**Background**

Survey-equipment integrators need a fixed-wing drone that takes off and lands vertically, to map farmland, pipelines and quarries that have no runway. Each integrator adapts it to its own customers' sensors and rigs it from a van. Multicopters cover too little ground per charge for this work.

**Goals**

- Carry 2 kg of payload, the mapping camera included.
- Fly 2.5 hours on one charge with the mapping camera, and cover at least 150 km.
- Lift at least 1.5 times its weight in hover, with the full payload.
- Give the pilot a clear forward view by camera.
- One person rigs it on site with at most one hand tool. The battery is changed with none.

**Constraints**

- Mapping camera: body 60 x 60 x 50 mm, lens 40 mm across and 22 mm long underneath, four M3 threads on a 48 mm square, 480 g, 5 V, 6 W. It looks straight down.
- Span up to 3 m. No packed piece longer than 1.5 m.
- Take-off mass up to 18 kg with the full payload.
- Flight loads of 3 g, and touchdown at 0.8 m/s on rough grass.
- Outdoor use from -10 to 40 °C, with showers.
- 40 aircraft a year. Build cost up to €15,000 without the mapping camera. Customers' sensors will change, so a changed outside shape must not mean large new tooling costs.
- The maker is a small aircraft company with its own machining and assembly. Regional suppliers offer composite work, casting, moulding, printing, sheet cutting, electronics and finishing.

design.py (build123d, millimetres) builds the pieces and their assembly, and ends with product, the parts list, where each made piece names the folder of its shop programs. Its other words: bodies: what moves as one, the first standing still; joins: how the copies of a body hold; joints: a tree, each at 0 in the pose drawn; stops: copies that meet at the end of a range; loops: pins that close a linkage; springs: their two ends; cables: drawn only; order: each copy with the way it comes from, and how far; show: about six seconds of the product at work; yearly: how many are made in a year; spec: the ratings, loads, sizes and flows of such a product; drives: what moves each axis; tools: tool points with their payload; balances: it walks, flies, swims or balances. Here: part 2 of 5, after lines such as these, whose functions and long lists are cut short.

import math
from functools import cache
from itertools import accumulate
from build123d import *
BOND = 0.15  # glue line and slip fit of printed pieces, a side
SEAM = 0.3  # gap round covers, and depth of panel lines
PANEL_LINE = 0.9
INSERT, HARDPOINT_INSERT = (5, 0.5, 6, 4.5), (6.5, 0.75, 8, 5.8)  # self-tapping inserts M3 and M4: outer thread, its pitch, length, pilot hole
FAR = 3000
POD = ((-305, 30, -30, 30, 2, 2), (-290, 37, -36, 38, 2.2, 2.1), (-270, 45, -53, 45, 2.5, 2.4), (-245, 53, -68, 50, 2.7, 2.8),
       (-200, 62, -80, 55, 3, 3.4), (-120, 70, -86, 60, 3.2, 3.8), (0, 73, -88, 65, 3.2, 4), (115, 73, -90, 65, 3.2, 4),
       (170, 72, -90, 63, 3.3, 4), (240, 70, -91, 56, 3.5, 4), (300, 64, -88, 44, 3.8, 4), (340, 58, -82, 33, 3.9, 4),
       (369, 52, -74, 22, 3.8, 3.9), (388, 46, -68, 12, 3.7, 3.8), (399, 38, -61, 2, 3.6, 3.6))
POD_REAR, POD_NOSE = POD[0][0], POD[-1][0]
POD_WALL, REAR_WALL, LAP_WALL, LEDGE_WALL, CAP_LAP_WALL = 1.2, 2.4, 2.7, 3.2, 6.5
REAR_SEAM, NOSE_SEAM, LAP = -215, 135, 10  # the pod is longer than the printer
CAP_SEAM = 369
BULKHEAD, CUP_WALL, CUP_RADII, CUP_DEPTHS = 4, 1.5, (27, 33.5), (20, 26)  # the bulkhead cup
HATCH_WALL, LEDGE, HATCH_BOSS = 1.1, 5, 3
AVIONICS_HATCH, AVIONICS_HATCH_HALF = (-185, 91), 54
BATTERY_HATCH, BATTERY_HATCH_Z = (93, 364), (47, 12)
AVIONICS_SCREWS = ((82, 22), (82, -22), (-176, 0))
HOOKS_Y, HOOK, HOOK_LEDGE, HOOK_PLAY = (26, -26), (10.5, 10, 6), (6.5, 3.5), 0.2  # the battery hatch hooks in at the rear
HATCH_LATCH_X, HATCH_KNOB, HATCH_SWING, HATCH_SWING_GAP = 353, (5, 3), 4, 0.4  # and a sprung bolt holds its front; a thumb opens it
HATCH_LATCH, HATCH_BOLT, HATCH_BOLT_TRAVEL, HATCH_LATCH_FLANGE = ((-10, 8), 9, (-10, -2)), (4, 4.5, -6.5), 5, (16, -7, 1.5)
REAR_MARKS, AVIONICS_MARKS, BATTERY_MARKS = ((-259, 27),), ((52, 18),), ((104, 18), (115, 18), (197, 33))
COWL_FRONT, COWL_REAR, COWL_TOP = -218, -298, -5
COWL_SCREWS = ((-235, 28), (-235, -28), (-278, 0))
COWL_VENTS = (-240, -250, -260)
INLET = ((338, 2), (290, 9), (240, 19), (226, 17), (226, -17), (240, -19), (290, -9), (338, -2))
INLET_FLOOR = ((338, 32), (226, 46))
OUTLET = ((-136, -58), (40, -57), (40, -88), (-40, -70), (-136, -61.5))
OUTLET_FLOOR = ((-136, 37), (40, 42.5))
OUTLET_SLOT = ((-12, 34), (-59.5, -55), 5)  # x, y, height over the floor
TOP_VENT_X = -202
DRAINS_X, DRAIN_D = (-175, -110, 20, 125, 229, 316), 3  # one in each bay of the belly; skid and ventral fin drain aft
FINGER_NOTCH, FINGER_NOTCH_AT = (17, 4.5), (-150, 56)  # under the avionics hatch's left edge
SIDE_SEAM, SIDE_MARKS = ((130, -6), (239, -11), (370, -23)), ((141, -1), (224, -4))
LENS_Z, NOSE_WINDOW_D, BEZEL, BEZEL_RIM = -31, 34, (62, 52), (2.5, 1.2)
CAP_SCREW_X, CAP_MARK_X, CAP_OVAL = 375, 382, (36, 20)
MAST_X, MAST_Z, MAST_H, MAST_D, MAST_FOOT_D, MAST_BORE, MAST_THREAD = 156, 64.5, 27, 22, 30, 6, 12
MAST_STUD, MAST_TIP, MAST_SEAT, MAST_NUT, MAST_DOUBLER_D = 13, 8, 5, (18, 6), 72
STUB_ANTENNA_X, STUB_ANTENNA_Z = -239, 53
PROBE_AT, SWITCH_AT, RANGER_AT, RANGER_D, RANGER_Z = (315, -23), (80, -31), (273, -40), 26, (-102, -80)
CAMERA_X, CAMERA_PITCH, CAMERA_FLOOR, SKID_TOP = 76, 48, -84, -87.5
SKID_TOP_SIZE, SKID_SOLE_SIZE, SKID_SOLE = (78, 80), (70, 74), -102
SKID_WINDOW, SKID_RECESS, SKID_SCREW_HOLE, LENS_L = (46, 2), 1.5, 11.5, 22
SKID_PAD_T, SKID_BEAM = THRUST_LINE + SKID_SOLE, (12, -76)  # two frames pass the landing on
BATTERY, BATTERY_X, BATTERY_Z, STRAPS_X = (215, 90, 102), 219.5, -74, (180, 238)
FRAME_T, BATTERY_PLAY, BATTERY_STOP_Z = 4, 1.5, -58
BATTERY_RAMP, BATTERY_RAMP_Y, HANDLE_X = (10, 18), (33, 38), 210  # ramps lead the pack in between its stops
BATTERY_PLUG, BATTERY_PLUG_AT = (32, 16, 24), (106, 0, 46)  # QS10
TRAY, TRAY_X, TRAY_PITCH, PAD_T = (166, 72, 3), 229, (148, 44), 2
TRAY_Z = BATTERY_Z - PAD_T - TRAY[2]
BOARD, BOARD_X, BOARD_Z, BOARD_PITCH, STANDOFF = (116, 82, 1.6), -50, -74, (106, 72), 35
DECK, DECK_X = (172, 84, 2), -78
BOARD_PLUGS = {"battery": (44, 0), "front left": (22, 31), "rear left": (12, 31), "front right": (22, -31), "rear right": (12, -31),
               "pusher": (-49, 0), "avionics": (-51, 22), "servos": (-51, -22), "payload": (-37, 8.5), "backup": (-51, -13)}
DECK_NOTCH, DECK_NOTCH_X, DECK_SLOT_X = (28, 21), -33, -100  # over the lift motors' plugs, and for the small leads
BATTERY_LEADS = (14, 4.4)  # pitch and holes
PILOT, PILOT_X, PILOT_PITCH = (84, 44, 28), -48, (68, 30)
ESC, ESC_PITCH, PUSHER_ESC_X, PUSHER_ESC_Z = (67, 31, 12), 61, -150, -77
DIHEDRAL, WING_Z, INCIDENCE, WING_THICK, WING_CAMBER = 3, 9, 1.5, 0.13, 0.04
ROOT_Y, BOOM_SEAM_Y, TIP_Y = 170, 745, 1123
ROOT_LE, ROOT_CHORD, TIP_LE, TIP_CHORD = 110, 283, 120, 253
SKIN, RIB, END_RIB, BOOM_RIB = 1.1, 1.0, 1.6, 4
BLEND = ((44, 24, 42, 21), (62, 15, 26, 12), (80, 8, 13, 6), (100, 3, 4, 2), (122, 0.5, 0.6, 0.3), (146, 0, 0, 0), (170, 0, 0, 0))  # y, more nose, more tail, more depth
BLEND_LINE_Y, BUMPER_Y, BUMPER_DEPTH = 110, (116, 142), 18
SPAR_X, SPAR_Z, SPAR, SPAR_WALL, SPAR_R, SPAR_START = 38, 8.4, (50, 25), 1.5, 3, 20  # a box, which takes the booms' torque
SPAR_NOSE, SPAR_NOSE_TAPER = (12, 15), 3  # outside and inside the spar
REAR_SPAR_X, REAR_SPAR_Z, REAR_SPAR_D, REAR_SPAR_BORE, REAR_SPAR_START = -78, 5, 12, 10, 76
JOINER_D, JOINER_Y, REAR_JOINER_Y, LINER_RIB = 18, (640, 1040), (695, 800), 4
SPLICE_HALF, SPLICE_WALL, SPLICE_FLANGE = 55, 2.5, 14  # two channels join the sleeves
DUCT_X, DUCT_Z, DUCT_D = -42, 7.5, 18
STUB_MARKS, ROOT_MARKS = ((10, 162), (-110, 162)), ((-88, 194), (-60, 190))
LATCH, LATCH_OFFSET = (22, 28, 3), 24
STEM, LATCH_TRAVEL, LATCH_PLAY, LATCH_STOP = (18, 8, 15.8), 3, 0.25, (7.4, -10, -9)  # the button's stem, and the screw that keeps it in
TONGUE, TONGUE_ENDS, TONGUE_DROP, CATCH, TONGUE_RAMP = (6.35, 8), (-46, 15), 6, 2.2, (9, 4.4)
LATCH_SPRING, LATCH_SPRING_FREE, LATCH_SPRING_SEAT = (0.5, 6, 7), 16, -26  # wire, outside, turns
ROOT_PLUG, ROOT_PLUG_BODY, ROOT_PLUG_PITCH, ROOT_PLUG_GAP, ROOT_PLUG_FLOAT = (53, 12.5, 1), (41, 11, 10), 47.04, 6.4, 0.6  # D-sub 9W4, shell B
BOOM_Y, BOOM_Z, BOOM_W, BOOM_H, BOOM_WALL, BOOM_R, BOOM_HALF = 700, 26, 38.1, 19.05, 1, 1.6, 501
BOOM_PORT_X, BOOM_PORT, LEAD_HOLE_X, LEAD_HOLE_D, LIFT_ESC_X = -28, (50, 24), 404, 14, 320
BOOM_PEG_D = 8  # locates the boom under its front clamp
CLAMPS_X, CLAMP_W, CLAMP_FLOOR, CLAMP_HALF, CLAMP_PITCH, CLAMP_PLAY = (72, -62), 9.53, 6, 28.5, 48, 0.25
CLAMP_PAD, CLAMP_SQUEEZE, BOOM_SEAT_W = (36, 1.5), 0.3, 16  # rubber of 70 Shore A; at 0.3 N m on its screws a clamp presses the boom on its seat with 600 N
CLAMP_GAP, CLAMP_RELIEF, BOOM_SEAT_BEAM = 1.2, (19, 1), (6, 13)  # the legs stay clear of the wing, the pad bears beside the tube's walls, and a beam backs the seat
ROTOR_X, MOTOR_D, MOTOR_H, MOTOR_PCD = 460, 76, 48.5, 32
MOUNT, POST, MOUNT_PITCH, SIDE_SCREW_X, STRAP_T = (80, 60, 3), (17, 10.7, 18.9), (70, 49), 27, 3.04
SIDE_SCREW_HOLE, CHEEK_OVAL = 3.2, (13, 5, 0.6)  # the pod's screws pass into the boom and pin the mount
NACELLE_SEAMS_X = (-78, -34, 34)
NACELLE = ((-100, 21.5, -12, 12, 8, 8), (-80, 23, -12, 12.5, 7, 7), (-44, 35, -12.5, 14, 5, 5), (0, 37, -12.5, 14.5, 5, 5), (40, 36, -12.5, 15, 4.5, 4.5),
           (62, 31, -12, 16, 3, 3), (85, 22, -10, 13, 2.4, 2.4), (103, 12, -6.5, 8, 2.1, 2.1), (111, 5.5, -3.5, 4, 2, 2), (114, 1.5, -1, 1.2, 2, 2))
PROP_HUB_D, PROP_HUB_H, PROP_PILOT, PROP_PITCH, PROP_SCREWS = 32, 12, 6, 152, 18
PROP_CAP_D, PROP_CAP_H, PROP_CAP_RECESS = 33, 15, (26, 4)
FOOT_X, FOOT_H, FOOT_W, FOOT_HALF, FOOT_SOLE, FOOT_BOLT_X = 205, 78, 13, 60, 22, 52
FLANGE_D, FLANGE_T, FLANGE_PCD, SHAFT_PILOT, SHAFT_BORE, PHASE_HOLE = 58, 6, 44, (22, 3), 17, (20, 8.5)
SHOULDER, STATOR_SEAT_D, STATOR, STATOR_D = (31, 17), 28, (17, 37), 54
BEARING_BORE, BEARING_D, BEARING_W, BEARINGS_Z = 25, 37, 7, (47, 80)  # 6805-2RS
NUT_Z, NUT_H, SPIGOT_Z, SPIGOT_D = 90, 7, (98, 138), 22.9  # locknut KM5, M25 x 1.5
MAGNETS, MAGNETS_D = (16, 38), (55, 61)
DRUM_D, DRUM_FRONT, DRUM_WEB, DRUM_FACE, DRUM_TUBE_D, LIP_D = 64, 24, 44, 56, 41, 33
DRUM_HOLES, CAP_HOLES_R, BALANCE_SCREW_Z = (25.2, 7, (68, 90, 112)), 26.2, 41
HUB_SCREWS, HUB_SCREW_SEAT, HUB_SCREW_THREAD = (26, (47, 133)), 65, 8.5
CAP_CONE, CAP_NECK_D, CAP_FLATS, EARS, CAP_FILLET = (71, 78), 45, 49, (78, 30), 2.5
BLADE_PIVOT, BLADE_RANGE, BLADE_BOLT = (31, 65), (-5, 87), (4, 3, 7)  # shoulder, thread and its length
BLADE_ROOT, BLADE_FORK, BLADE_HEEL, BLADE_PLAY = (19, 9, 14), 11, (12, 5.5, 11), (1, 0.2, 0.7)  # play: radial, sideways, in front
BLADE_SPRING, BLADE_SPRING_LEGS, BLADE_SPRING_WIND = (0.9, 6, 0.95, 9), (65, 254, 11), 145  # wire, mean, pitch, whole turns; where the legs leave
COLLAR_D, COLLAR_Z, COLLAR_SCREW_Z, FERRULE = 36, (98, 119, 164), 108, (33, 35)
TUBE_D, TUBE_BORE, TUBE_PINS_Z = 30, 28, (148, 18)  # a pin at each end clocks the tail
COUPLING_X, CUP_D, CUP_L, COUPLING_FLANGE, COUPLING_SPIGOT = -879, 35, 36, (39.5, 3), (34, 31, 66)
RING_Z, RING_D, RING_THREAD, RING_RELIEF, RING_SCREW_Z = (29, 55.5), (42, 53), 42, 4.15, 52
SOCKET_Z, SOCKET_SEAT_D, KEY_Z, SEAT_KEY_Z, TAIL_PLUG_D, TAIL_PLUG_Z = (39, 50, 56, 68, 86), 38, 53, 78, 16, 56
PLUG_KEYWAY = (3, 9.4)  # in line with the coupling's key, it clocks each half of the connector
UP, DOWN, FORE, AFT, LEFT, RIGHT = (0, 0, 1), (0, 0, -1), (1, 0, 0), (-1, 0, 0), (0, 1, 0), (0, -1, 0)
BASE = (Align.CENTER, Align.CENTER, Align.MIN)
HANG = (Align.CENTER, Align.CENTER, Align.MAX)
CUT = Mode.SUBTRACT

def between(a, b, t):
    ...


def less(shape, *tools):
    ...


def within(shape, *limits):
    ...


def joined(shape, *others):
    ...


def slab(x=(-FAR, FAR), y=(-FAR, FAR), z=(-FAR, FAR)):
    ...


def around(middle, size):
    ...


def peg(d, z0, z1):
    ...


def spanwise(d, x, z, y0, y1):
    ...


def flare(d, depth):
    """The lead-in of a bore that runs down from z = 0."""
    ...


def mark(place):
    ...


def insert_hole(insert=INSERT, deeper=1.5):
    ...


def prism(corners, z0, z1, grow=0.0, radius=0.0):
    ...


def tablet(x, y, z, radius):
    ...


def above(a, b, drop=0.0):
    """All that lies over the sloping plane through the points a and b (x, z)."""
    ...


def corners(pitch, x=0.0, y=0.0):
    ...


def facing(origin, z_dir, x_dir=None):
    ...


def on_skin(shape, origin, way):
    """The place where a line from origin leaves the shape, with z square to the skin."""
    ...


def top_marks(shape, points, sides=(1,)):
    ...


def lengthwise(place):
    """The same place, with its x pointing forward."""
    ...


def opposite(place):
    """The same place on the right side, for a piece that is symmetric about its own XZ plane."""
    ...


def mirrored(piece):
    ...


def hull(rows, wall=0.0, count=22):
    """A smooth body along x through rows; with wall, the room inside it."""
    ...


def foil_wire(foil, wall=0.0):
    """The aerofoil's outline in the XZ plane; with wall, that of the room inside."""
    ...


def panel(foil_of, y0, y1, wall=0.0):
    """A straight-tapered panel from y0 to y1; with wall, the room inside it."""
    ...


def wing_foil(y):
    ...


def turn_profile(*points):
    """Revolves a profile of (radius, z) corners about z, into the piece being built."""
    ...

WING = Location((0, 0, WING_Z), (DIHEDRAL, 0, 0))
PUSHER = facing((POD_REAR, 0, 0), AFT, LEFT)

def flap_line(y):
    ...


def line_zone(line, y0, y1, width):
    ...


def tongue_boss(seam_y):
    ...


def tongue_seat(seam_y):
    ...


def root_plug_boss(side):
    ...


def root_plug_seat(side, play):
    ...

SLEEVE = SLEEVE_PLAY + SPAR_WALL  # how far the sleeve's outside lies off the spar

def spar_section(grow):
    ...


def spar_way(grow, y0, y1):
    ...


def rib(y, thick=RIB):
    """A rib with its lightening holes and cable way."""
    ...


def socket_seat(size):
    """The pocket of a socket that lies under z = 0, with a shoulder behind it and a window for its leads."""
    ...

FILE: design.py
def make_latch_button():
    """The bar under its window rises into the tongue's notch; pressed, it lets go."""
    bar = -TONGUE_DROP - TONGUE[1] + CATCH
    stop_x, _, stop_z = LATCH_STOP
    with BuildPart() as button:
        with BuildSketch():
            RectangleRounded(LATCH[0], LATCH[1], 2)
        extrude(amount=LATCH[2])
        chamfer(button.edges().group_by(Axis.Z)[-1], 0.6)
        Box(*STEM, align=HANG)
        with Locations((0, 0, -STEM[2])):
            Cylinder(LATCH_SPRING[1] / 2 - 2 * LATCH_SPRING[0], 2, align=HANG)
        with Locations((0, 0, bar)):
            Box(TONGUE[0] + 0.9, STEM[1], TONGUE[1] - CATCH + LATCH_TRAVEL + 0.4, align=BASE, mode=CUT)
        with Locations((stop_x - 1.3, 0, stop_z - 1.1)):
            Box(STEM[0], STEM[1], 2.2 + LATCH_TRAVEL + SEAM, align=(Align.MIN, Align.CENTER, Align.MIN), mode=CUT)
    return button.part


def tongue_sketch():
    """x runs outboard from the middle of the button; y = 0 is the tongue's top."""
    (root, tip), low, (run, rise) = TONGUE_ENDS, -TONGUE[1], TONGUE_RAMP
    back, hook, notch = -STEM[1] / 2 - 0.6, STEM[1] / 2 + 0.1, low + CATCH + 0.3
    with BuildSketch() as outline:
        Polygon((root + 2, 0), (root, -1), (root, low + 1), (root + 2, low), (back, low), (back, notch), (hook, notch), (hook, low), (tip - run, low), (tip, low + rise), (tip, -1.4), (tip - 3, 0), align=None)
    return outline.sketch


def make_latch_tongue():
    with BuildPart() as tongue:
        extrude(tongue_sketch(), TONGUE[0])
    return tongue.part


SPLICE_Z = WING_Z + SPAR_Z / math.cos(math.radians(DIHEDRAL))
SPLICE_GROOVE, SPLICE_FLOOR = (size / 2 + SLEEVE + BOND for size in SPAR[::-1])
SPLICES = [facing((SPAR_X + side * SPLICE_FLOOR, 0, SPLICE_Z), (-side, 0, 0), (0, -side, 0)) for side in (1, -1)]


def splice_band(half_height, half_length=SPLICE_HALF):
    """A band that follows the dihedral to both sides."""
    rise, high = half_length * math.tan(math.radians(DIHEDRAL)), half_height / math.cos(math.radians(DIHEDRAL))
    with BuildSketch() as band:
        Polygon((0, -high), (half_length, rise - high), (half_length, rise + high), (0, high), (-half_length, rise + high), (-half_length, rise - high), align=None)
    return band.sketch


def make_spar_splice():
    with BuildPart() as splice:
        extrude(splice_band(SPLICE_GROOVE + SPLICE_WALL), SPLICE_FLANGE)
        extrude(splice_band(SPLICE_GROOVE + SPLICE_WALL), -SPLICE_WALL)
        extrude(splice_band(SPLICE_GROOVE, SPLICE_HALF + 1), SPLICE_FLANGE, mode=CUT)
        Cylinder(2.25, SPLICE_WALL, align=HANG, mode=CUT)
    return splice.part


def make_spar_nose():
    """Leads the spar into its sleeve, and keeps its end from crushing."""
    outside, inside = SPAR_NOSE
    with BuildPart() as nose:
        loft([Pos(0, 0, -outside) * spar_section(-SPAR_NOSE_TAPER), spar_section(0)])
        extrude(spar_section(-SPAR_WALL - BOND), inside)
        with BuildSketch(Plane.XY.offset(-outside)) as rooms:
            with GridLocations(SPAR[0] / 2 - 4, 0, 2, 1):
                RectangleRounded(SPAR[0] / 2 - 6, SPAR[1] - 9, 2)
        extrude(rooms.sketch, outside + inside, mode=CUT)
    return nose.part


def make_spar_liner():
    """Seats the round outer spar in the end of the box; z = 0 lies in the seam."""
    length = BOOM_SEAM_Y - JOINER_Y[0]
    with BuildPart() as liner:
        Cylinder(SPAR[1] / 2 - SPAR_WALL - 2 * BOND, length, align=HANG)
        for z in (0, (LINER_RIB - length) / 2, LINER_RIB - length):
            extrude(Pos(0, 0, z) * spar_section(-SPAR_WALL - BOND), -LINER_RIB)
        Cylinder(JOINER_D / 2 + BOND, length, align=HANG, mode=CUT)
        add(flare(JOINER_D + 2 * BOND, 2), mode=CUT)
    return liner.part


# ---------------------------------------------------------------- pod

def pod(wall=0.0):
    return hull(POD, wall)


def pod_part(x0, x1, wall=0.0):
    return within(pod(wall), slab((x0, x1)))


def on_top(points):
    return [on_skin(pod(), (x, y, 0), UP) for x, y in points]


def avionics_zone(grow):
    return tablet((AVIONICS_HATCH[0] - grow, AVIONICS_HATCH[1] + grow), around(0, 2 * (AVIONICS_HATCH_HALF + grow)), (25, 90), 12 + grow)


def battery_zone(grow, ends=1):
    return within(above(*zip(BATTERY_HATCH, BATTERY_HATCH_Z), grow), slab((BATTERY_HATCH[0] - grow * ends, BATTERY_HATCH[1] + grow * ends), (-100, 100), (-20, 90)))


def cowl_zone(grow):
    return slab((COWL_REAR - grow, COWL_FRONT + grow), z=(-FAR, COWL_TOP + grow))


def hatch_seats(places):
    """What stays solid under a hatch's screws, and the seats and insert holes in it."""
    seat = Solid.make_cone(4.5, 6.3, HATCH_BOSS + 1, Plane((0, 0, -HATCH_BOSS)))
    solid = [p * peg(13, -HATCH_BOSS - INSERT[2] - 1.5, 0) for p in places]
    return solid, [p * joined(seat, Pos(0, 0, -HATCH_BOSS) * insert_hole(deeper=3)) for p in places]


def hatch_rim(zone):
    return less(zone, pod(LEDGE_WALL))


def battery_opening():
    return battery_zone(-3.5, 4.2)


@cache
def wing_root(wall=0.0):
    """The stub that blends the left wing into the pod."""
    sections = []
    for y, more_nose, more_tail, more_depth in BLEND:
        nose, chord, thick, camber, incidence = wing_foil(y)
        long = chord + more_nose + more_tail
        sections.append(Pos(0, y, 0) * foil_wire((nose + more_nose, long, (thick * chord + more_depth) / long, camber * chord / long, incidence), wall))
    return Solid.make_loft(sections)


def bumper_zone(grow):
    return slab((ROOT_LE - BUMPER_DEPTH - grow, FAR), (BUMPER_Y[0] - grow, BUMPER_Y[1] + grow))


@cache
def wing_stub():
    solid = [slab(y=(ROOT_Y - END_RIB, FAR)), rib(BLEND_LINE_Y, 1.2), less(slab(y=around(BLEND_LINE_Y, 6)), wing_root(2.2)),
             tongue_boss(ROOT_Y), root_plug_boss(-1), less(bumper_zone(1.2), wing_root(2.2)), spanwise(REAR_SPAR_D + 3, REAR_SPAR_X, REAR_SPAR_Z, 0, ROOT_Y),
             spar_way(SLEEVE + 1.45, 0, ROOT_Y)]
    with BuildPart() as stub:
        add(wing_root())
        add(less(wing_root(POD_WALL), *solid), mode=CUT)
        add([tongue_seat(ROOT_Y), root_plug_seat(-1, ROOT_PLUG_FLOAT), spanwise(18, 82, 7, *around(ROOT_Y, 6)), less(bumper_zone(BOND), wing_root(1.1))], mode=CUT)
        add(less(slab(y=around(ROOT_Y, 2 * PANEL_LINE)), panel(wing_foil, ROOT_Y - 3, ROOT_Y + 3, 0.5)), mode=CUT)
        add(less(joined(slab(y=around(BLEND_LINE_Y, PANEL_LINE)), within(line_zone(flap_line, BLEND_LINE_Y, ROOT_Y - 2, PANEL_LINE), slab(z=(3, 60)))), wing_root(0.45)), mode=CUT)
        add(top_marks(wing_root(), STUB_MARKS), mode=CUT)
        add(WING.inverse() * pod(POD_WALL / 2), mode=CUT)
    return WING * max(stub.solids(), key=lambda s: s.volume)


def duct_zone(plan, floor, grow, drop):
    return within(prism(plan, 0, 90, grow), above(*floor, drop))


def inlet_mouth():
    x, z = INLET_FLOOR[1]
    return slab(around(x, 6), (-14, 14), (z + 1, z + 7))


def window(half, z, radius):
    """An opening through a frame."""
    return Rot(0, 90, 0) * tablet((-z[1], -z[0]), (-half, half), (-FAR, FAR), radius)


def shell_room(x0, x1, wall, solid):
    return less(pod_part(x0, x1, wall), *solid)


BOARD_POSTS = [Pos(x, y, BOARD_Z) for x, y in corners(BOARD_PITCH, BOARD_X)]
CAMERA_POSTS = [Pos(x, y, CAMERA_FLOOR) for x, y in corners((CAMERA_PITCH, CAMERA_PITCH), CAMERA_X)]
TRAY_POSTS = [Pos(x, y, TRAY_Z) for x, y in corners(TRAY_PITCH, TRAY_X)]
PUSHER_ESC_SEATS = [facing((PUSHER_ESC_X, y, PUSHER_ESC_Z - 2), DOWN) for y in around(0, ESC_PITCH)]
BATTERY_STOPS = around(BATTERY_X, BATTERY[0] + 2 * BATTERY_PLAY + FRAME_T)
BATTERY_SOCKET = facing(BATTERY_PLUG_AT, FORE, LEFT)


HOOKS = [lengthwise(p) for p in on_top((BATTERY_HATCH[0], y) for y in HOOKS_Y)]
HATCH_PIVOT = on_top([(BATTERY_HATCH[0], 0)])[0]
HATCH_CATCH = lengthwise(on_top([(HATCH_LATCH_X, 0)])[0])
HATCH_LATCH_BOSSES = [HATCH_CATCH * facing((0, y, HATCH_LATCH_FLANGE[1]), DOWN, FORE) for y in around(0, HATCH_LATCH_FLANGE[0])]


def hatch_hook():
    """x = 0 is the hatch's rear edge. The toe slopes away from the ledge, so that the hatch can swing."""
    (long, wide, deep), (ledge, under) = HOOK, HOOK_LEDGE
    toe, post = -under - HOOK_PLAY, ledge + 0.5
    outline = ((1, -deep + 1), (1.5, toe), (post, toe - post * math.tan(math.radians(HATCH_SWING))), (post, -0.7), (long, -0.7), (long, -deep), (2, -deep))
    return Rot(90, 0, 0) * prism(outline, -wide / 2, wide / 2)


def hatch_bolt_way(d, x0, x1):
    return facing((0, 0, HATCH_BOLT[2]), FORE) * peg(d, x0, x1)


def battery_ramps(end):
    """Two ribs on the front (1) or the rear stop (-1)."""
    (run, rise), x = BATTERY_RAMP, BATTERY_X + end * (BATTERY[0] / 2 + BATTERY_PLAY)
    outline = ((x, -100), (x, BATTERY_STOP_Z), (x + end * run, BATTERY_STOP_Z + rise), (x + end * (run + 1.5), BATTERY_STOP_Z + rise), (x + end * (run + 1.5), -100))
    return [Rot(90, 0, 0) * prism(outline, *sorted(side * y for y in BATTERY_RAMP_Y)) for side in (1, -1)]


def drains(x0, x1):
    return [Pos(x, 0, 0) * peg(DRAIN_D, -100, -80) for x in DRAINS_X if x0 < x < x1]


def switch_place():
    return on_skin(pod(), (SWITCH_AT[0], 0, SWITCH_AT[1]), RIGHT)


def probe_place():
    skin = Plane(on_skin(pod(), (PROBE_AT[0], 0, PROBE_AT[1]), RIGHT))
    return facing(skin.origin, skin.z_dir, Vector(UP).cross(skin.z_dir))


def make_centre_shell():
    seat_solid, seat_away = hatch_seats(on_top(AVIONICS_SCREWS))
    notch, (notch_d, notch_depth) = on_top([FINGER_NOTCH_AT])[0], FINGER_NOTCH
    seat_solid.append(notch * peg(notch_d + 3, -notch_depth - 1.3, 0))
    seat_away.append(notch * peg(notch_d, -notch_depth, 3))
    ledges = [h * slab((-3, HOOK_LEDGE[0] + 2), around(0, HOOK[1] + 4), (-HOOK_LEDGE[1], -2)) for h in HOOKS]
    seat_away += [h * slab((HOOK_LEDGE[0], 20), around(0, HOOK[1] + 1), (-8, 1)) for h in HOOKS]
    frames = [less(slab(around(SPAR_X, FRAME_T), z=(-FAR, 21)), window(60, (-64, 0), 24), slab(y=(-47, 47), z=(-12, 30))),
              less(slab(around(BATTERY_STOPS[0], FRAME_T), z=(-FAR, -5)), window(60, (BATTERY_STOP_Z, 20), 8), window(32, (SKID_BEAM[1], 0), 6)),
              slab((BATTERY_STOPS[0], BATTERY_STOPS[0] + SKID_BEAM[0] - FRAME_T / 2), z=(-FAR, SKID_BEAM[1])), *battery_ramps(-1)]
    wide, high, long = BATTERY_PLUG
    bracket = BATTERY_SOCKET * slab(around(0, wide + 4), (-high / 2 - 2, 30), (-long - 2, 0))
    sleeves = [WING * spar_way(SLEEVE + 2.65, SPLICE_HALF + 5, 90), WING * spanwise(REAR_SPAR_D + 3, REAR_SPAR_X, REAR_SPAR_Z, 60, 90)]
    solid = [hatch_rim(joined(avionics_zone(2), battery_zone(2))), *seat_solid, *ledges, *frames, bracket, *sleeves, *(s.mirror(Plane.XZ) for s in sleeves),
             *(p * peg(2 * INSERT[0], -20, 0) for p in BOARD_POSTS), slab(around(CAMERA_X, SKID_TOP_SIZE[0] + 5), around(0, SKID_TOP_SIZE[1] + 6), (-FAR, CAMERA_FLOOR)),
             slab(around(PUSHER_ESC_X, ESC[1] + 2), around(0, ESC[0] + 5), (-FAR, PUSHER_ESC_Z)), switch_place() * peg(14, -5, 0)]
    rear_way = joined(spanwise(REAR_SPAR_D + 2 * BOND, REAR_SPAR_X, REAR_SPAR_Z, 62, ROOT_Y + 1), facing((REAR_SPAR_X, ROOT_Y, REAR_SPAR_Z), LEFT) * flare(REAR_SPAR_D + 2 * BOND, 2))
    ways = [WING * spar_way(SLEEVE + BOND, 20, ROOT_Y + 1), WING * rear_way, WING * Pos(DUCT_X, 0, DUCT_Z) * Rot(-90, 0, 0) * tablet((-22, 22), (-10, 10), (50, 85), 9)]
    with BuildPart() as shell:
        add(pod_part(REAR_SEAM, NOSE_SEAM))
        add([pod_part(REAR_SEAM - LAP, REAR_SEAM, REAR_WALL + BOND), less(pod_part(NOSE_SEAM, NOSE_SEAM + LAP, POD_WALL + BOND), battery_zone(2 + 2 * SEAM))])
        add([pod_part(REAR_SEAM - LAP - 1, REAR_SEAM + 4, REAR_WALL + 1.5), pod_part(NOSE_SEAM - 4, NOSE_SEAM + LAP + 1, LAP_WALL)], mode=CUT)
        add(shell_room(REAR_SEAM + 3, NOSE_SEAM - 3, POD_WALL, solid), mode=CUT)
        add(less(joined(avionics_zone(SEAM), battery_zone(SEAM)), pod(HATCH_WALL + 0.05)), mode=CUT)
        add([less(avionics_zone(-LEDGE), slab((74, FAR)), *seat_solid), battery_opening()], mode=CUT)
        add([*seat_away, *(p * insert_hole() for p in BOARD_POSTS), *(p * peg(3.4, -8, 1) for p in CAMERA_POSTS), Pos(CAMERA_X, 0, 0) * peg(44, -100, -70),
             slab(around(CAMERA_X, SKID_TOP_SIZE[0] + 1), around(0, SKID_TOP_SIZE[1] + 2), (-FAR, SKID_TOP)), switch_place() * peg(10.2, -6, 1),
             tablet(around(PUSHER_ESC_X, ESC[1] - 8), around(0, ESC[0] - 17), (-100, -70), 4), tablet(around(TOP_VENT_X, 18), (-4, 4), (40, 70), 3),
             *(p * joined(peg(3.4, -3, 1), peg(6.4, 0, 9)) for p in PUSHER_ESC_SEATS), BATTERY_SOCKET * socket_seat(BATTERY_PLUG), *drains(REAR_SEAM, NOSE_SEAM)], mode=CUT)
        add([wing_stub(), wing_stub().mirror(Plane.XZ)])
        add([*ways, *(w.mirror(Plane.XZ) for w in ways), duct_zone(OUTLET, OUTLET_FLOOR, BOND, 1.2 + BOND)], mode=CUT)
    return shell.part


def make_outlet_duct():
    zone = duct_zone(OUTLET, OUTLET_FLOOR, 0, 1.2)
    with BuildPart() as duct:
        add(within(pod(), zone))
        add(within(opposite(WING) * wing_root().mirror(Plane.XZ), zone))
        add(less(zone, above(*OUTLET_FLOOR)))
        add(duct_zone(OUTLET, OUTLET_FLOOR, -1.2, 0), mode=CUT)
        add(less(within(slab(*OUTLET_SLOT[:2]), above(*OUTLET_FLOOR, -0.4)), above(*OUTLET_FLOOR, -OUTLET_SLOT[2])), mode=CUT)
    return duct.part


def cap_screws():
    return [on_skin(pod(), (CAP_SCREW_X, 0, SIDE_SEAM[-1][1]), way) for way in (UP, LEFT, RIGHT, DOWN)]


NOSE_CAMERA = facing((CAP_SEAM + 2, 0, LENS_Z), FORE, LEFT)
NOSE_CAMERA_SCREWS = [NOSE_CAMERA * Pos(side * 20, 0, 2) for side in (1, -1)]


def make_nose_shell():
    (_, front), _, (low, _) = HATCH_LATCH
    strike = HATCH_CATCH * slab((front + 0.5, 30), (-6, 6), (low - 1, 0))
    latch_way = [HATCH_CATCH * slab((-20, front + 0.5), around(0, HATCH_LATCH_FLANGE[0] + 8), (low - 2, 3)), HATCH_CATCH * hatch_bolt_way(HATCH_BOLT[0] + 0.4, front, front + HATCH_BOLT[1] + 1)]
    ranger = Pos(*RANGER_AT, 0)
    solid = [hatch_rim(battery_zone(2)), strike, *(p * peg(2 * INSERT[0], -20, 0) for p in TRAY_POSTS),
             *(slab(around(x, 1.6), z=(-FAR, TRAY_Z - 0.5)) for x in around(TRAY_X, TRAY_PITCH[0])), ranger * peg(RANGER_D + 4, -100, RANGER_Z[1]),
             slab(around(BATTERY_STOPS[1], FRAME_T), z=(-FAR, BATTERY_STOP_Z)), *battery_ramps(1), probe_place() * peg(11, -6, 0), *(p * peg(6, -10, 0) for p in NOSE_CAMERA_SCREWS)]
    seam = Rot(90, 0, 0) * prism([*SIDE_SEAM, *((x, z - PANEL_LINE) for x, z in SIDE_SEAM[::-1])], -100, 100)
    with BuildPart() as shell:
        add(pod_part(NOSE_SEAM, CAP_SEAM))
        add(pod_part(CAP_SEAM, CAP_SEAM + LAP, 1.5 + BOND))
        add(shell_room(NOSE_SEAM - 1, CAP_SEAM - 1, POD_WALL, solid), mode=CUT)
        add(pod_part(CAP_SEAM + 2, CAP_SEAM + LAP + 1, CAP_LAP_WALL), mode=CUT)
        add(less(battery_zone(SEAM), pod(HATCH_WALL + 0.05)), mode=CUT)
        add(battery_opening(), mode=CUT)
        add([*latch_way, *(p * insert_hole() for p in TRAY_POSTS), ranger * peg(RANGER_D + 2 * BOND, -110, RANGER_Z[1] + 1), probe_place() * peg(6.2, -7, 1),
             *(p * peg(1.7, -9, 0) for p in NOSE_CAMERA_SCREWS), *(p * peg(1.7, -9, 0) for p in cap_screws()), NOSE_CAMERA * peg(16, -5, 1), *drains(NOSE_SEAM, CAP_SEAM)], mode=CUT)
        add([less(seam, pod(SEAM)), *(mark(on_skin(pod(), (x, 0, z), side)) for x, z in SIDE_MARKS for side in (LEFT, RIGHT))], mode=CUT)
    return shell.part


def make_nose_cap():
    face, (rim, proud) = facing((POD_NOSE, 0, LENS_Z), FORE, LEFT), BEZEL_RIM
    oval_seam = less(*(tablet(around(CAP_SEAM, CAP_OVAL[0] - less_by), around(0, CAP_OVAL[1] - less_by), (0, 40), (CAP_OVAL[1] - less_by) / 2 - 0.5) for less_by in (0, 2 * PANEL_LINE)))
    with BuildPart() as cap:
        add(pod_part(CAP_SEAM + 0.1, POD_NOSE + 1))
        add(pod_part(CAP_SEAM - 1, POD_NOSE - 5, 1.5), mode=CUT)
        with BuildSketch(Plane(face)) as bezel:
            RectangleRounded(BEZEL[0] + 2 * rim, BEZEL[1] + 2 * rim, 16 + rim)
        extrude(bezel.sketch, proud)
        chamfer(cap.edges().group_by(Axis.X)[-1], 0.8)
        with BuildSketch(Plane(face).offset(-2)) as floor:
            RectangleRounded(BEZEL[0] - 4, BEZEL[1] - 4, 14)
        with BuildSketch(Plane(face).offset(proud)) as mouth:
            RectangleRounded(BEZEL[0] + 1, BEZEL[1] + 1, 16.5)
        loft([floor.sketch, mouth.sketch], mode=CUT)
        add([face * peg(NOSE_WINDOW_D + 2 * BOND, -3.5, 0), face * peg(NOSE_WINDOW_D - 4, -8, 0), *(p * peg(2.6, -3, 1) for p in cap_screws())], mode=CUT)
        add([less(oval_seam, pod(SEAM)), *(mark(on_skin(pod(), (CAP_MARK_X, 0, SIDE_SEAM[-1][1]), side)) for side in (LEFT, RIGHT))], mode=CUT)
    return cap.part


def flange_screws():
    return [Rot(0, 0, 30 + 60 * k) * Pos(FLANGE_PCD / 2, 0, 0) for k in range(6)]


def cowl_screws():
    return [on_skin(pod(), (x, y, 0), DOWN) for x, y in COWL_SCREWS]


def cowl_vents():
    return [tablet(around(x, 5), (-18, 18), (-90, -20), 2.4) for x in COWL_VENTS]

def make_rear_shell():
    seat = Pos(STUB_ANTENNA_X, 0, STUB_ANTENNA_Z)
    (small, large), (cone, depth) = (r + BOND for r in CUP_RADII), CUP_DEPTHS
    # The shell carries the tail past the vents, so it steps in behind the cowl and keeps its whole wall
    backing = less(within(cowl_zone(LEDGE), slab((-FAR, REAR_SEAM - LAP - 1))), pod(HATCH_WALL + REAR_WALL))
    solid = [seat * peg(20, -8, 0), *(p * peg(6, -8, 0) for p in cowl_screws()), PUSHER * peg(2 * large + 5, -depth, 0), backing]
    cup_seat = joined(Solid.make_cone(large, small, cone, Plane((0, 0, -cone))), peg(2 * large, -depth - 1, -cone))
    with BuildPart() as shell:
        add(pod_part(POD_REAR - 1, REAR_SEAM))
        add(seat * peg(31, -8, 0))
        add(shell_room(POD_REAR + BULKHEAD, REAR_SEAM + 1, REAR_WALL, solid), mode=CUT)
        add(less(cowl_zone(SEAM), pod(HATCH_WALL + 0.05)), mode=CUT)
        add([PUSHER * cup_seat, seat * peg(8.4, -12, 1), *(p * peg(1.7, -9, 0) for p in cowl_screws()), *cowl_vents(), *top_marks(pod(), REAR_MARKS, (1, -1))], mode=CUT)
    return shell.part


BULKHEAD_HOLES = (*((p.position.X, p.position.Y, 4.5) for p in flange_screws()), (PHASE_HOLE[0], 0, PHASE_HOLE[1] + 0.5))


def make_bulkhead():
    """A cup, wedged and bonded in the pod's end; the pusher's flange is bolted to it metal to metal."""
    (small, large), (cone, depth), pilot = CUP_RADII, CUP_DEPTHS, SHAFT_PILOT[0] / 2 + 0.03
    floor = between(small, large, BULKHEAD / cone) - CUP_WALL
    with BuildPart() as cup:
        turn_profile((pilot, -0.4), (pilot + 0.4, 0), (small, 0), (large, -cone), (large, -depth), (large - CUP_WALL, -depth), (large - CUP_WALL, -cone), (floor, -BULKHEAD), (pilot, -BULKHEAD))
        for x, y, d in BULKHEAD_HOLES:
            with Locations((x, y, 0)):
                Cylinder(d / 2, BULKHEAD, align=HANG, mode=CUT)
    return cup.part


def make_rear_cowl():
    with BuildPart() as cowl:
        add(within(pod(), cowl_zone(0)))
        add(pod(HATCH_WALL), mode=CUT)
        add([*(p * peg(2.6, -3, 1) for p in cowl_screws()), *cowl_vents()], mode=CUT)
    return cowl.part


def hatch(zone, solid, holes, marks):
    with BuildPart() as lid:
        add(within(pod(), zone))
        add(less(pod(HATCH_WALL), *solid), mode=CUT)
        add([*holes, *top_marks(pod(), marks, (1, -1))], mode=CUT)
    return lid.part


def make_avionics_hatch():
    screws = on_top(AVIONICS_SCREWS)
    return hatch(avionics_zone(0), [p * peg(8.4, -HATCH_BOSS, 0) for p in screws], [p * peg(3.4, -5, 1) for p in screws], AVIONICS_MARKS)


MAST_PLACE = Pos(MAST_X, 0, MAST_Z)


def make_battery_hatch():
    (rear, front), wide, (_, top) = HATCH_LATCH
    knob = HATCH_KNOB[0] / 2 + SEAM
    doubler = less(MAST_PLACE * peg(MAST_DOUBLER_D, -20, 5), pod(LAP_WALL))
    solid = [duct_zone(INLET, INLET_FLOOR, 1.4, 0), doubler, HATCH_CATCH * slab((rear, front - 1), around(0, wide), (top, 1)), *(p * peg(5.5, -9, 0) for p in HATCH_LATCH_BOSSES)]
    holes = [HATCH_CATCH * slab((-knob - HATCH_BOLT_TRAVEL, knob), (-knob, knob), (top - 1, 2)), *(p * peg(1.7, -5.7, 0) for p in HATCH_LATCH_BOSSES)]
    with BuildPart() as lid:
        add(hatch(within(battery_zone(0), slab((0, BATTERY_HATCH[1] - HATCH_SWING_GAP))), solid, holes, BATTERY_MARKS))
        add([h * hatch_hook() for h in HOOKS])
        add(MAST_PLACE * peg(MAST_FOOT_D + 2, -MAST_SEAT - 4, 0))
        with BuildSketch(Plane(MAST_PLACE).offset(-MAST_SEAT)) as nut_trap:
            RegularPolygon(MAST_NUT[0] / 2 + BOND, 6, major_radius=False)
        extrude(nut_trap.sketch, -5, mode=CUT)
        add([MAST_PLACE * peg(MAST_THREAD + 0.4, -9, 1), duct_zone(INLET, INLET_FLOOR, BOND, 3), inlet_mouth()], mode=CUT)
    return lid.part


def make_inlet_duct():
    with BuildPart() as duct:
        add(within(pod(), duct_zone(INLET, INLET_FLOOR, 0, 1.2)))
        add(duct_zone(INLET, INLET_FLOOR, -1.2, 0), mode=CUT)
        add(inlet_mouth(), mode=CUT)
    return duct.part


@cache
def make_left_root_bumper():
    with BuildPart() as bumper:
        add(within(wing_root(), bumper_zone(0)))
        add(wing_root(1), mode=CUT)
    return bumper.part


def make_right_root_bumper():
    return mirrored(make_left_root_bumper())


def make_belly_skid():
    height, (window_d, window_t) = SKID_TOP - SKID_SOLE, SKID_WINDOW
    posts, floor = corners((CAMERA_PITCH, CAMERA_PITCH)), SKID_RECESS + window_t + 1.5
    with BuildPart() as skid:
        with BuildSketch() as sole:
            RectangleRounded(*SKID_SOLE_SIZE, 7)
        with BuildSketch(Plane.XY.offset(height)) as top:
            RectangleRounded(*SKID_TOP_SIZE, 7)
        loft([sole.sketch, top.sketch])
        with BuildSketch(Plane.XY.offset(floor)) as room:
            RectangleRounded(SKID_SOLE_SIZE[0] - 2, SKID_SOLE_SIZE[1] - 2, 6)
            with Locations(*corners(SKID_SOLE_SIZE)):
                Rectangle(*(size - CAMERA_PITCH + 13 for size in SKID_SOLE_SIZE), mode=CUT)
        extrude(room.sketch, height, mode=CUT)
        Cylinder(window_d / 2 + BOND, SKID_RECESS + window_t, align=BASE, mode=CUT)
        Cylinder(window_d / 2 - 2, height, align=BASE, mode=CUT)
        with Locations(Plane.XY.reverse()), Locations(*posts):
            CounterBoreHole(1.7, 3.2, CAMERA_FLOOR - 12 - SKID_SOLE)
        with Locations(facing((0, 0, floor + DRAIN_D / 2 + 0.1), AFT)):
            Cylinder(DRAIN_D / 2, SKID_TOP_SIZE[0], align=BASE, mode=CUT)
    return skid.part


def skid_pad_sketch():
    with BuildSketch() as outline:
        RectangleRounded(*SKID_SOLE_SIZE, 7)
        Circle(SKID_WINDOW[0] / 2, mode=CUT)
        with Locations(*corners((CAMERA_PITCH, CAMERA_PITCH))):
            Circle(SKID_SCREW_HOLE / 2, mode=CUT)
    return outline.sketch


def make_skid_pad():
    with BuildPart() as pad:
        extrude(skid_pad_sketch(), SKID_PAD_T)
    return pad.part


def make_mast():
    top, stud, r = MAST_H, -MAST_STUD, MAST_THREAD / 2
    with BuildPart() as mast:
        turn_profile((MAST_BORE / 2, stud), (r - 0.7, stud), (r, stud + 0.7), (r, -2), (r - 0.8, -2), (r - 0.8, 0), (MAST_FOOT_D / 2, 0), (MAST_FOOT_D / 2, 2), (MAST_D / 2, 4),
                     (MAST_D / 2, top), (r - 0.8, top), (r - 0.8, top + 2), (r, top + 2), (r, top + MAST_TIP - 0.7), (r - 0.7, top + MAST_TIP), (MAST_BORE / 2, top + MAST_TIP))
    return mast.part


def tray_sketch():
    with BuildSketch() as outline:
        RectangleRounded(TRAY[0], TRAY[1], 6)
        with Locations((-43, 0), (0, 0), (43, 0)):
            RectangleRounded(34, 48, 6, mode=CUT)
    return outline.sketch


def make_battery_tray():
    with BuildPart() as tray:
        extrude(tray_sketch(), TRAY[2])
        with Locations(Plane.XY.offset(TRAY[2])), Locations(*corners(TRAY_PITCH)):
            CounterSinkHole(1.7, 3.4, counter_sink_angle=90)
    return tray.part


def make_battery_pad():
    with BuildPart() as pad:
        extrude(tray_sketch(), PAD_T)
    return pad.part


def deck_sketch():
    with BuildSketch() as outline:
        RectangleRounded(DECK[0], DECK[1], 5)
        with Locations(*corners(BOARD_PITCH, BOARD_X - DECK_X), *corners(PILOT_PITCH, PILOT_X - DECK_X)):
            Circle(1.7, mode=CUT)
        with Locations((PILOT_X - DECK_X, 0)):
            RectangleRounded(40, 18, 6, mode=CUT)
        with Locations((DECK_SLOT_X - DECK_X, 0)):
            RectangleRounded(14, 44, 6, mode=CUT)
        with Locations(*((DECK_NOTCH_X - DECK_X, y) for y in around(0, DECK[1]))):
            RectangleRounded(DECK_NOTCH[0], 2 * DECK_NOTCH[1], 4, mode=CUT)
        with Locations((DECK[0] / 2, 0)):  # for the battery's leads
            RectangleRounded(28, 26, 5, mode=CUT)
    return outline.sketch


def make_avionics_deck():
    with BuildPart() as deck:
        extrude(deck_sketch(), DECK[2])
    return deck.part


def make_power_board():
    with BuildPart() as board:
        Box(*BOARD, align=BASE)
        with Locations(Plane.XY.offset(BOARD[2])), Locations(*corners(BOARD_PITCH)):
            Hole(1.6)
        with Locations((*BOARD_PLUGS["battery"], BOARD[2])), GridLocations(0, BATTERY_LEADS[0], 1, 2):
            Hole(BATTERY_LEADS[1] / 2)
    return board.part


# ---------------------------------------------------------------- booms and lift drives

LIFT_ESC_SCREWS_X = [end * x for end in (1, -1) for x in around(LIFT_ESC_X, ESC_PITCH)]
SIDE_SCREWS_X = [end * x for end in (1, -1) for x in around(ROTOR_X, 2 * SIDE_SCREW_X)]


def make_boom():
    with BuildPart() as boom:
        with BuildSketch(Plane.YZ) as section:
            RectangleRounded(BOOM_W, BOOM_H, BOOM_R)
            RectangleRounded(BOOM_W - 2 * BOOM_WALL, BOOM_H - 2 * BOOM_WALL, BOOM_R - BOOM_WALL, mode=CUT)
        extrude(section.sketch, BOOM_HALF, both=True)
        with BuildSketch() as ports:
            with Locations((BOOM_PORT_X, 0)):
                SlotOverall(*BOOM_PORT)
            with Locations((LEAD_HOLE_X, 0), (-LEAD_HOLE_X, 0)):
                Circle(LEAD_HOLE_D / 2)
            with Locations((CLAMPS_X[0], 0)):
                Circle(BOOM_PEG_D / 2)
        extrude(ports.sketch, BOOM_H, mode=CUT)
        with BuildSketch() as floor_holes:
            with Locations((FOOT_X - FOOT_BOLT_X, 0), (FOOT_X + FOOT_BOLT_X, 0)):
                Circle(2.5)
            with Locations(*((x, 0) for x in LIFT_ESC_SCREWS_X)):
                Circle(1.7)
        extrude(floor_holes.sketch, -BOOM_H, mode=CUT)
        with BuildSketch(Plane.XZ) as side_holes:
            with Locations(*((x, 0) for x in SIDE_SCREWS_X)):
                Circle(SIDE_SCREW_HOLE / 2)
        extrude(side_holes.sketch, BOOM_W, both=True, mode=CUT)
    return boom.part


CLAMP_SEAT = CLAMP_PAD[1] - CLAMP_SQUEEZE  # under the boom
CLAMP_BASE = -CLAMP_SEAT - CLAMP_FLOOR
CLAMP_H = BOOM_H - CLAMP_GAP - CLAMP_BASE
CLAMP_HOLES = [facing((x, CLAMP_BASE, CLAMP_W / 2), RIGHT) for x in around(0, CLAMP_PITCH)]


def clamp_sketch():
    """A stirrup; y = 0 is the boom's underside."""
    with BuildSketch() as outline:
        with Locations((0, CLAMP_BASE + CLAMP_H / 2)):
            Rectangle(2 * CLAMP_HALF, CLAMP_H)
        with Locations((0, BOOM_H - CLAMP_SEAT)):
            RectangleRounded(BOOM_W + 2 * CLAMP_PLAY, 2 * BOOM_H, 1, mode=CUT)
        with Locations((0, -CLAMP_SEAT)):
            RectangleRounded(CLAMP_RELIEF[0], 2 * CLAMP_RELIEF[1], 0.8, mode=CUT)
    return outline.sketch


def make_boom_clamp():
    with BuildPart() as clamp:
        extrude(clamp_sketch(), CLAMP_W)
        with Locations(*CLAMP_HOLES):
            Cylinder(2.15, CLAMP_H, align=HANG, mode=CUT)
    return clamp.part


def clamp_pad_sketch():
    with BuildSketch() as outline:
        RectangleRounded(CLAMP_W, CLAMP_PAD[0], 1)
    return outline.sketch


def make_clamp_pad():
    with BuildPart() as pad:
        extrude(clamp_pad_sketch(), CLAMP_PAD[1])
    return pad.part


def motor_screws():
    return [(MOTOR_PCD / 2 * math.cos(a), MOTOR_PCD / 2 * math.sin(a)) for a in map(math.radians, (45, 135, 225, 315))]


SIDE_SCREWS = [facing((x, side * MOUNT[1] / 2, -BOOM_H / 2), (0, side, 0), FORE) for x in (SIDE_SCREW_X, -SIDE_SCREW_X) for side in (1, -1)]


def make_motor_mount():
    """A saddle; z = 0 is the face that lies on the boom."""
    with BuildPart() as mount:
        with BuildSketch() as plate:
            RectangleRounded(MOUNT[0], MOUNT[1], 3)
        extrude(plate.sketch, MOUNT[2])
        extrude(plate.sketch, -POST[2])
        Box(MOUNT[0], MOUNT[1] - 2 * POST[1], POST[2], align=HANG, mode=CUT)
        Box(MOUNT[0] - 2 * POST[0], MOUNT[1], POST[2], align=HANG, mode=CUT)
        with Locations(Plane.XY.offset(MOUNT[2])):
            Hole(7)
            with Locations(*corners(MOUNT_PITCH)):
                Hole(1.7)
        with Locations(Plane.XY.reverse()), Locations(*motor_screws()):
            CounterSinkHole(1.7, 3.4, counter_sink_angle=90)
        with Locations(*SIDE_SCREWS):
            Cylinder(1.5, POST[1], align=HANG, mode=CUT)
    return mount.part


def strap_sketch():
    with BuildSketch() as outline:
        RectangleRounded(MOUNT[0], MOUNT[1], 3)
        RectangleRounded(52, 30, 8, mode=CUT)
        with Locations(*corners(MOUNT_PITCH)):
            Circle(1.7, mode=CUT)
    return outline.sketch


def make_mount_strap():
    with BuildPart() as strap:
        extrude(strap_sketch(), STRAP_T)
    return strap.part


def make_motor_pod():
    """The fairing round a motor mount; its point lies toward +x."""
    cheeks = slab(around(0, MOUNT[0] + 4))
    seats = [Pos(0, 0, BOOM_H / 2) * s for s in SIDE_SCREWS]
    with BuildPart() as fairing:
        add(hull(NACELLE))
        add([less(slab(around(x, PANEL_LINE)), hull(NACELLE, SEAM)) for x in NACELLE_SEAMS_X], mode=CUT)
        add(less(hull(NACELLE, 1.2), slab((-FAR, NACELLE[0][0] + 8)), less(cheeks, slab(y=(-29, 29))), slab((106, FAR))), mode=CUT)
        with BuildSketch(Plane.YZ) as passage:
            RectangleRounded(BOOM_W + 0.5, BOOM_H + 0.5, BOOM_R)
        extrude(passage.sketch, NACELLE[0][0] - 1, mode=CUT)
        with BuildSketch() as window:
            RectangleRounded(MOUNT[0] + 3, MOUNT[1] + 0.1, 2)
        extrude(window.sketch, 20, both=True, mode=CUT)
        with BuildSketch(Plane.XY.offset(5)) as well:
            with Locations((-3, 0)):
                Ellipse(66, 27)
        extrude(well.sketch, 20, mode=CUT)
        add([s * joined(peg(3.4, -1, 9), peg(6.4, 4, 12)) for s in seats], mode=CUT)
        with BuildSketch(*(Plane.XZ.offset(side * (NACELLE[3][1] + 1)) for side in (1, -1))) as ovals:
            SlotOverall(*CHEEK_OVAL[:2])
        extrude(ovals.sketch, CHEEK_OVAL[2] + 1, both=True, mode=CUT)
    return fairing.part


def make_foot():
    """z = 0 is the face against the boom."""
    sole, waist = -FOOT_H + 6, -12
    with BuildPart() as foot:
        with BuildSketch(Plane.XZ) as frame:
            Polygon((-FOOT_HALF, 0), (-FOOT_HALF, -3), (-46, waist), (-FOOT_SOLE + 3, sole), (FOOT_SOLE - 3, sole), (46, waist), (FOOT_HALF, -3), (FOOT_HALF, 0), align=None)
            Polygon((-32, 0), (-37, waist), (-FOOT_SOLE + 11, sole + 1), (FOOT_SOLE - 11, sole + 1), (37, waist), (32, 0), align=None, mode=CUT)
            Rectangle(2 * FOOT_HALF, 1.6, align=(Align.CENTER, Align.MAX))
        extrude(frame.sketch, FOOT_W / 2, both=True)
        with BuildSketch(Plane.XY.offset(-FOOT_H)) as pad:
            RectangleRounded(2 * FOOT_SOLE, FOOT_W + 6, 3)
        extrude(pad.sketch, 6)
        with Locations((FOOT_BOLT_X, 0), (-FOOT_BOLT_X, 0)):
            Cylinder(1.7, 20, align=HANG, mode=CUT)
            Cylinder(3.7, 0.9, align=HANG, mode=CUT)
            with Locations((0, 0, -4)):
                Cylinder(3.2, 20, align=HANG, mode=CUT)
    return foot.part


def make_propeller_cap():
    r, (recess_d, recess) = PROP_CAP_D / 2, PROP_CAP_RECESS
    with BuildPart() as cap:
        turn_profile((PROP_PILOT / 2 + 0.05, 0), (r - 0.5, 0), (r, 0.5), (r, PROP_CAP_H - 1.5), (r - 1.5, PROP_CAP_H), (recess_d / 2, PROP_CAP_H),
                     (recess_d / 2, PROP_CAP_H - recess), (PROP_PILOT / 2 + 0.05, PROP_CAP_H - recess))
        with Locations((0, PROP_SCREWS / 2, PROP_CAP_H), (0, -PROP_SCREWS / 2, PROP_CAP_H)):
            Hole(1.7)
    return cap.part


# ---------------------------------------------------------------- pusher

BEARING_END = BEARINGS_Z[1] + BEARING_W
PUSHER_CAP_END = BEARING_END + 2
PIVOT = facing((BLADE_PIVOT[0], 0, BLADE_PIVOT[1]), RIGHT, FORE)  # x along the blade, y aft
SLOT_WALL, SLOT_W, SLOT_FLOOR = BLADE_PIVOT[0] - BLADE_ROOT[1] / 2 - BLADE_PLAY[0], BLADE_ROOT[0] + 2 * BLADE_PLAY[1], BLADE_PIVOT[1] - BLADE_ROOT[1] / 2 - BLADE_PLAY[2]
COLLAR_SCREWS = [Rot(0, 0, 90 * k) * facing((COLLAR_D / 2, 0, COLLAR_SCREW_Z), FORE, UP) for k in range(4)]
BALANCE_SCREWS = [Rot(0, 0, turn) * facing((DRUM_D / 2, 0, BALANCE_SCREW_Z), FORE, UP) for turn in (0, 180)]
FRONT_PIN = facing((TUBE_D / 2 - 0.1, 0, TUBE_PINS_Z[0]), FORE, UP)


def make_pusher_shaft():
    bore, pilot = SHAFT_BORE / 2, SHAFT_PILOT[0] / 2
    seat, spigot = BEARING_BORE / 2, SPIGOT_D / 2
    with BuildPart() as shaft:
        turn_profile((bore, -SHAFT_PILOT[1]), (pilot - 0.5, -SHAFT_PILOT[1]), (pilot, 0.5 - SHAFT_PILOT[1]), (pilot, 0), (FLANGE_D / 2, 0), (FLANGE_D / 2, FLANGE_T),
                     (SHOULDER[0] / 2, FLANGE_T), (SHOULDER[0] / 2, SHOULDER[1]), (STATOR_SEAT_D / 2, SHOULDER[1]), (STATOR_SEAT_D / 2, BEARINGS_Z[0] - 0.4),
                     (STATOR_SEAT_D / 2 - 0.4, BEARINGS_Z[0]), (seat, BEARINGS_Z[0]), (seat, SPIGOT_Z[0] - 1), (spigot, SPIGOT_Z[0]), (spigot, SPIGOT_Z[1] - 0.8),
                     (spigot - 0.8, SPIGOT_Z[1]), (bore, SPIGOT_Z[1]))
        with Locations(*flange_screws()):
            Cylinder(2, FLANGE_T, align=BASE, mode=CUT)
        with Locations((PHASE_HOLE[0], 0, 0)):
            Cylinder(PHASE_HOLE[1] / 2, FLANGE_T, align=BASE, mode=CUT)
        with Locations(*COLLAR_SCREWS):
            Cylinder(1.5, 11, align=HANG, mode=CUT)
    return shaft.part


def opposed(radius, angles):
    return [(radius * math.cos(math.radians(a + half)), radius * math.sin(math.radians(a + half))) for a in angles for half in (0, 180)]


def drum_holes(radius=DRUM_HOLES[0]):
    """The cooling air leaves the motor by these, through drum and cap."""
    return opposed(radius, DRUM_HOLES[2])


def make_pusher_drum():
    r, seat, tube, yoke = DRUM_D / 2, BEARING_D / 2, DRUM_TUBE_D / 2, MAGNETS_D[1] / 2 + 0.03
    lip, end = BEARINGS_Z[0] - 1, BEARING_END - 0.5
    with BuildPart() as drum:
        turn_profile((yoke, DRUM_FRONT), (r, DRUM_FRONT), (r, DRUM_FACE), (tube, DRUM_FACE), (tube, end - 0.4), (tube - 0.4, end), (seat + 0.4, end), (seat, end - 0.4), (seat, lip),
                     (LIP_D / 2, lip), (LIP_D / 2, DRUM_WEB), (yoke - 1.5, DRUM_WEB), (yoke - 1.5, MAGNETS[1]), (yoke, MAGNETS[1]))
        with Locations(Plane.XY.offset(DRUM_FACE)):
            with Locations(*opposed(*HUB_SCREWS)):
                Cylinder(1.5, HUB_SCREW_THREAD, align=HANG, mode=CUT)
                Cylinder(1.25, DRUM_FACE - DRUM_WEB, align=HANG, mode=CUT)
            with Locations(*drum_holes()):
                Cylinder(DRUM_HOLES[1] / 2, DRUM_FACE - DRUM_WEB, align=HANG, mode=CUT)
        with Locations(*BALANCE_SCREWS):
            Cylinder(1.5, 4, align=HANG, mode=CUT)
    return drum.part


def pusher_cap_blank():
    bore, neck, (foot, top) = DRUM_TUBE_D / 2 + 0.03, CAP_NECK_D / 2, CAP_CONE
    with BuildPart() as blank:
        turn_profile((bore + 0.4, DRUM_FACE), (EARS[0] / 2, DRUM_FACE), (EARS[0] / 2, foot), (DRUM_D / 2, foot), (neck, top), (neck, PUSHER_CAP_END - 1.5), (neck - 1.5, PUSHER_CAP_END),
                     (LIP_D / 2 + 0.5, PUSHER_CAP_END), (LIP_D / 2 + 0.5, BEARING_END), (bore, BEARING_END), (bore, DRUM_FACE + 0.4))
    return blank.part


def pusher_cap_outline(radius=CAP_FILLET):
    """The flats beside the ears leave room for the blade bolts' heads and nuts."""
    with BuildSketch() as outline:
        Circle(DRUM_D / 2)
        Rectangle(CAP_FLATS, 2 * DRUM_D, mode=Mode.INTERSECT)
        Rectangle(EARS[0] + 2, EARS[1])
        fillet(outline.vertices().group_by(lambda v: round(abs(v.Y), 1))[0].sort_by_distance((0, 0, 0))[:4], radius)
    return outline.sketch


def make_pusher_cap():
    """The yoke of both blades."""
    with BuildPart() as cap:
        add(pusher_cap_blank())
        extrude(pusher_cap_outline(), PUSHER_CAP_END, mode=Mode.INTERSECT)
        with BuildSketch(Plane.XY.offset(SLOT_FLOOR)) as slots:
            with PolarLocations(SLOT_WALL + 10, 2):
                RectangleRounded(20, SLOT_W, CAP_FILLET)
        extrude(slots.sketch, PUSHER_CAP_END - SLOT_FLOOR, mode=CUT)
        with Locations(PIVOT, Rot(0, 0, 180) * PIVOT):
            Cylinder(BLADE_BOLT[0] / 2, EARS[1], mode=CUT)
        with Locations(*((x, y, HUB_SCREW_SEAT) for x, y in opposed(*HUB_SCREWS))):
            Cylinder(1.7, HUB_SCREW_SEAT - DRUM_FACE, align=HANG, mode=CUT)
            Cylinder(3.1, 20, align=BASE, mode=CUT)
        with Locations(*((x, y, DRUM_FACE) for x, y in drum_holes(CAP_HOLES_R))):
            Cylinder(DRUM_HOLES[1] / 2, 24, align=BASE, mode=CUT)
    return cap.part


def on_tangent(angle, radius, along):
    """A point of the line that touches a circle at that angle; along runs anticlockwise."""
    return Vector(radius, along).rotate(Axis.Z, angle)


def blade_spring_path():
    """The wire's middle about the pivot: the tip under the blade, both ends of the coil, and the tip on the slot's floor."""
    (wire, mean, pitch, whole), (first, last, leg) = BLADE_SPRING, BLADE_SPRING_LEGS
    half, tilt = Vector(0, 0, (whole + (last - first) / 360) * pitch / 2), math.radians(270 - last)
    foot = (BLADE_PIVOT[1] - SLOT_FLOOR - (mean + wire) / 2 * math.cos(tilt)) / math.sin(tilt)
    return on_tangent(first, mean / 2, -leg) - half, on_tangent(first, mean / 2, 0) - half, on_tangent(last, mean / 2, 0) + half, on_tangent(last, mean / 2, foot) + half


def make_blade_spring():
    """Gives 80 N mm with the blade out and 35 with it folded, where its weight asks 21."""
    (wire, mean, pitch, _), (tip, start, end, foot) = BLADE_SPRING, blade_spring_path()
    with BuildPart() as spring:
        with BuildLine() as run:
            coil = Rot(0, 0, BLADE_SPRING_LEGS[0]) * Edge.make_helix(pitch, end.Z - start.Z, mean / 2, (0, 0, start.Z))
            add(coil)
            Line(tip, coil @ 0)
            Line(coil @ 1, foot)
        with BuildSketch(Plane(tip, z_dir=start - tip)) as section:
            Circle(wire / 2)
        sweep(section.sketch, run.wire(), transition=Transition.TRANSFORMED)
    return spring.part


SPACER_D = 28


def spacer(length):
    with BuildPart() as sleeve:
        Cylinder(SPACER_D / 2, length, align=BASE)
        Cylinder(BEARING_BORE / 2 + 0.05, length, align=BASE, mode=CUT)
    return sleeve.part


def make_bearing_spacer():
    return spacer(BEARINGS_Z[1] - BEARINGS_Z[0] - BEARING_W)


def make_nut_spacer():
    return spacer(NUT_Z - BEARING_END)


def make_front_collar():
    r, stub, bore = COLLAR_D / 2, TUBE_BORE / 2 - 0.08, SPIGOT_D / 2 + 0.05
    front, step, end = COLLAR_Z
    with BuildPart() as collar:
        turn_profile((bore + 0.5, front), (r - 0.8, front), (r, front + 0.8), (r, step - 0.5), (r - 0.5, step), (stub, step), (stub, end - 0.8), (stub - 0.8, end), (bore, end), (bore, front + 0.5))
        with Locations(*COLLAR_SCREWS):
            CounterSinkHole(1.7, 3.4, 8, 90)
        with Locations(FRONT_PIN):
            Cylinder(1.49, 5, align=HANG, mode=CUT)
    return collar.part


def make_tube_ferrule():
    r, bore, length = FERRULE[0] / 2, TUBE_D / 2 + 0.1, FERRULE[1]
    with BuildPart() as ferrule:
        turn_profile((bore, 0), (r, 0), (r, length - 3), (r - 0.6, length), (bore, length))
    return ferrule.part


# ---------------------------------------------------------------- tail coupling

KEY = facing((SOCKET_SEAT_D / 2 + 0.8, 0, KEY_Z), AFT, UP)
SEAT_KEY = facing((SOCKET_SEAT_D / 2 + 1.5, 0, SEAT_KEY_Z), AFT, UP)  # clocks the socket in the tail cone
REAR_PIN = facing((-CUP_D / 2, 0, TUBE_PINS_Z[1]), AFT, UP)
KEY_SLOT = 3.1
NECK_D = RING_THREAD - 2.2
RING_SCREW = facing((-RING_D[1] / 2, 0, RING_SCREW_Z), AFT, UP)  # underneath, where it bears on the socket's neck


def plug_keyway(z0, z1):
    return slab((0, PLUG_KEYWAY[1]), around(0, PLUG_KEYWAY[0]), (z0, z1))


def make_tail_spigot():
    cup, flange, (d, bore, end) = CUP_D / 2, COUPLING_FLANGE[0] / 2, COUPLING_SPIGOT
    face, tube, plug, r = CUP_L + COUPLING_FLANGE[1], TUBE_D / 2 + 0.08, TAIL_PLUG_D / 2 + 0.05, d / 2 - 0.03
    with BuildPart() as spigot:
        turn_profile((tube, 0), (cup - 0.6, 0), (cup, 0.6), (cup, CUP_L), (flange, CUP_L), (flange, face), (r, face), (r, end - 0.5), (r - 0.5, end), (bore / 2, end),
                     (bore / 2, face), (plug, face), (plug, CUP_L), (tube, CUP_L))
        with BuildSketch(Plane.YZ) as slot:
            with Locations((0, KEY_Z + 10)):
                SlotOverall(24, KEY_SLOT, 90)
        extrude(slot.sketch, d, mode=CUT)
        add(plug_keyway(CUP_L, face), mode=CUT)
        with Locations(REAR_PIN):
            Cylinder(1.49, 5, align=HANG, mode=CUT)
    return spigot.part
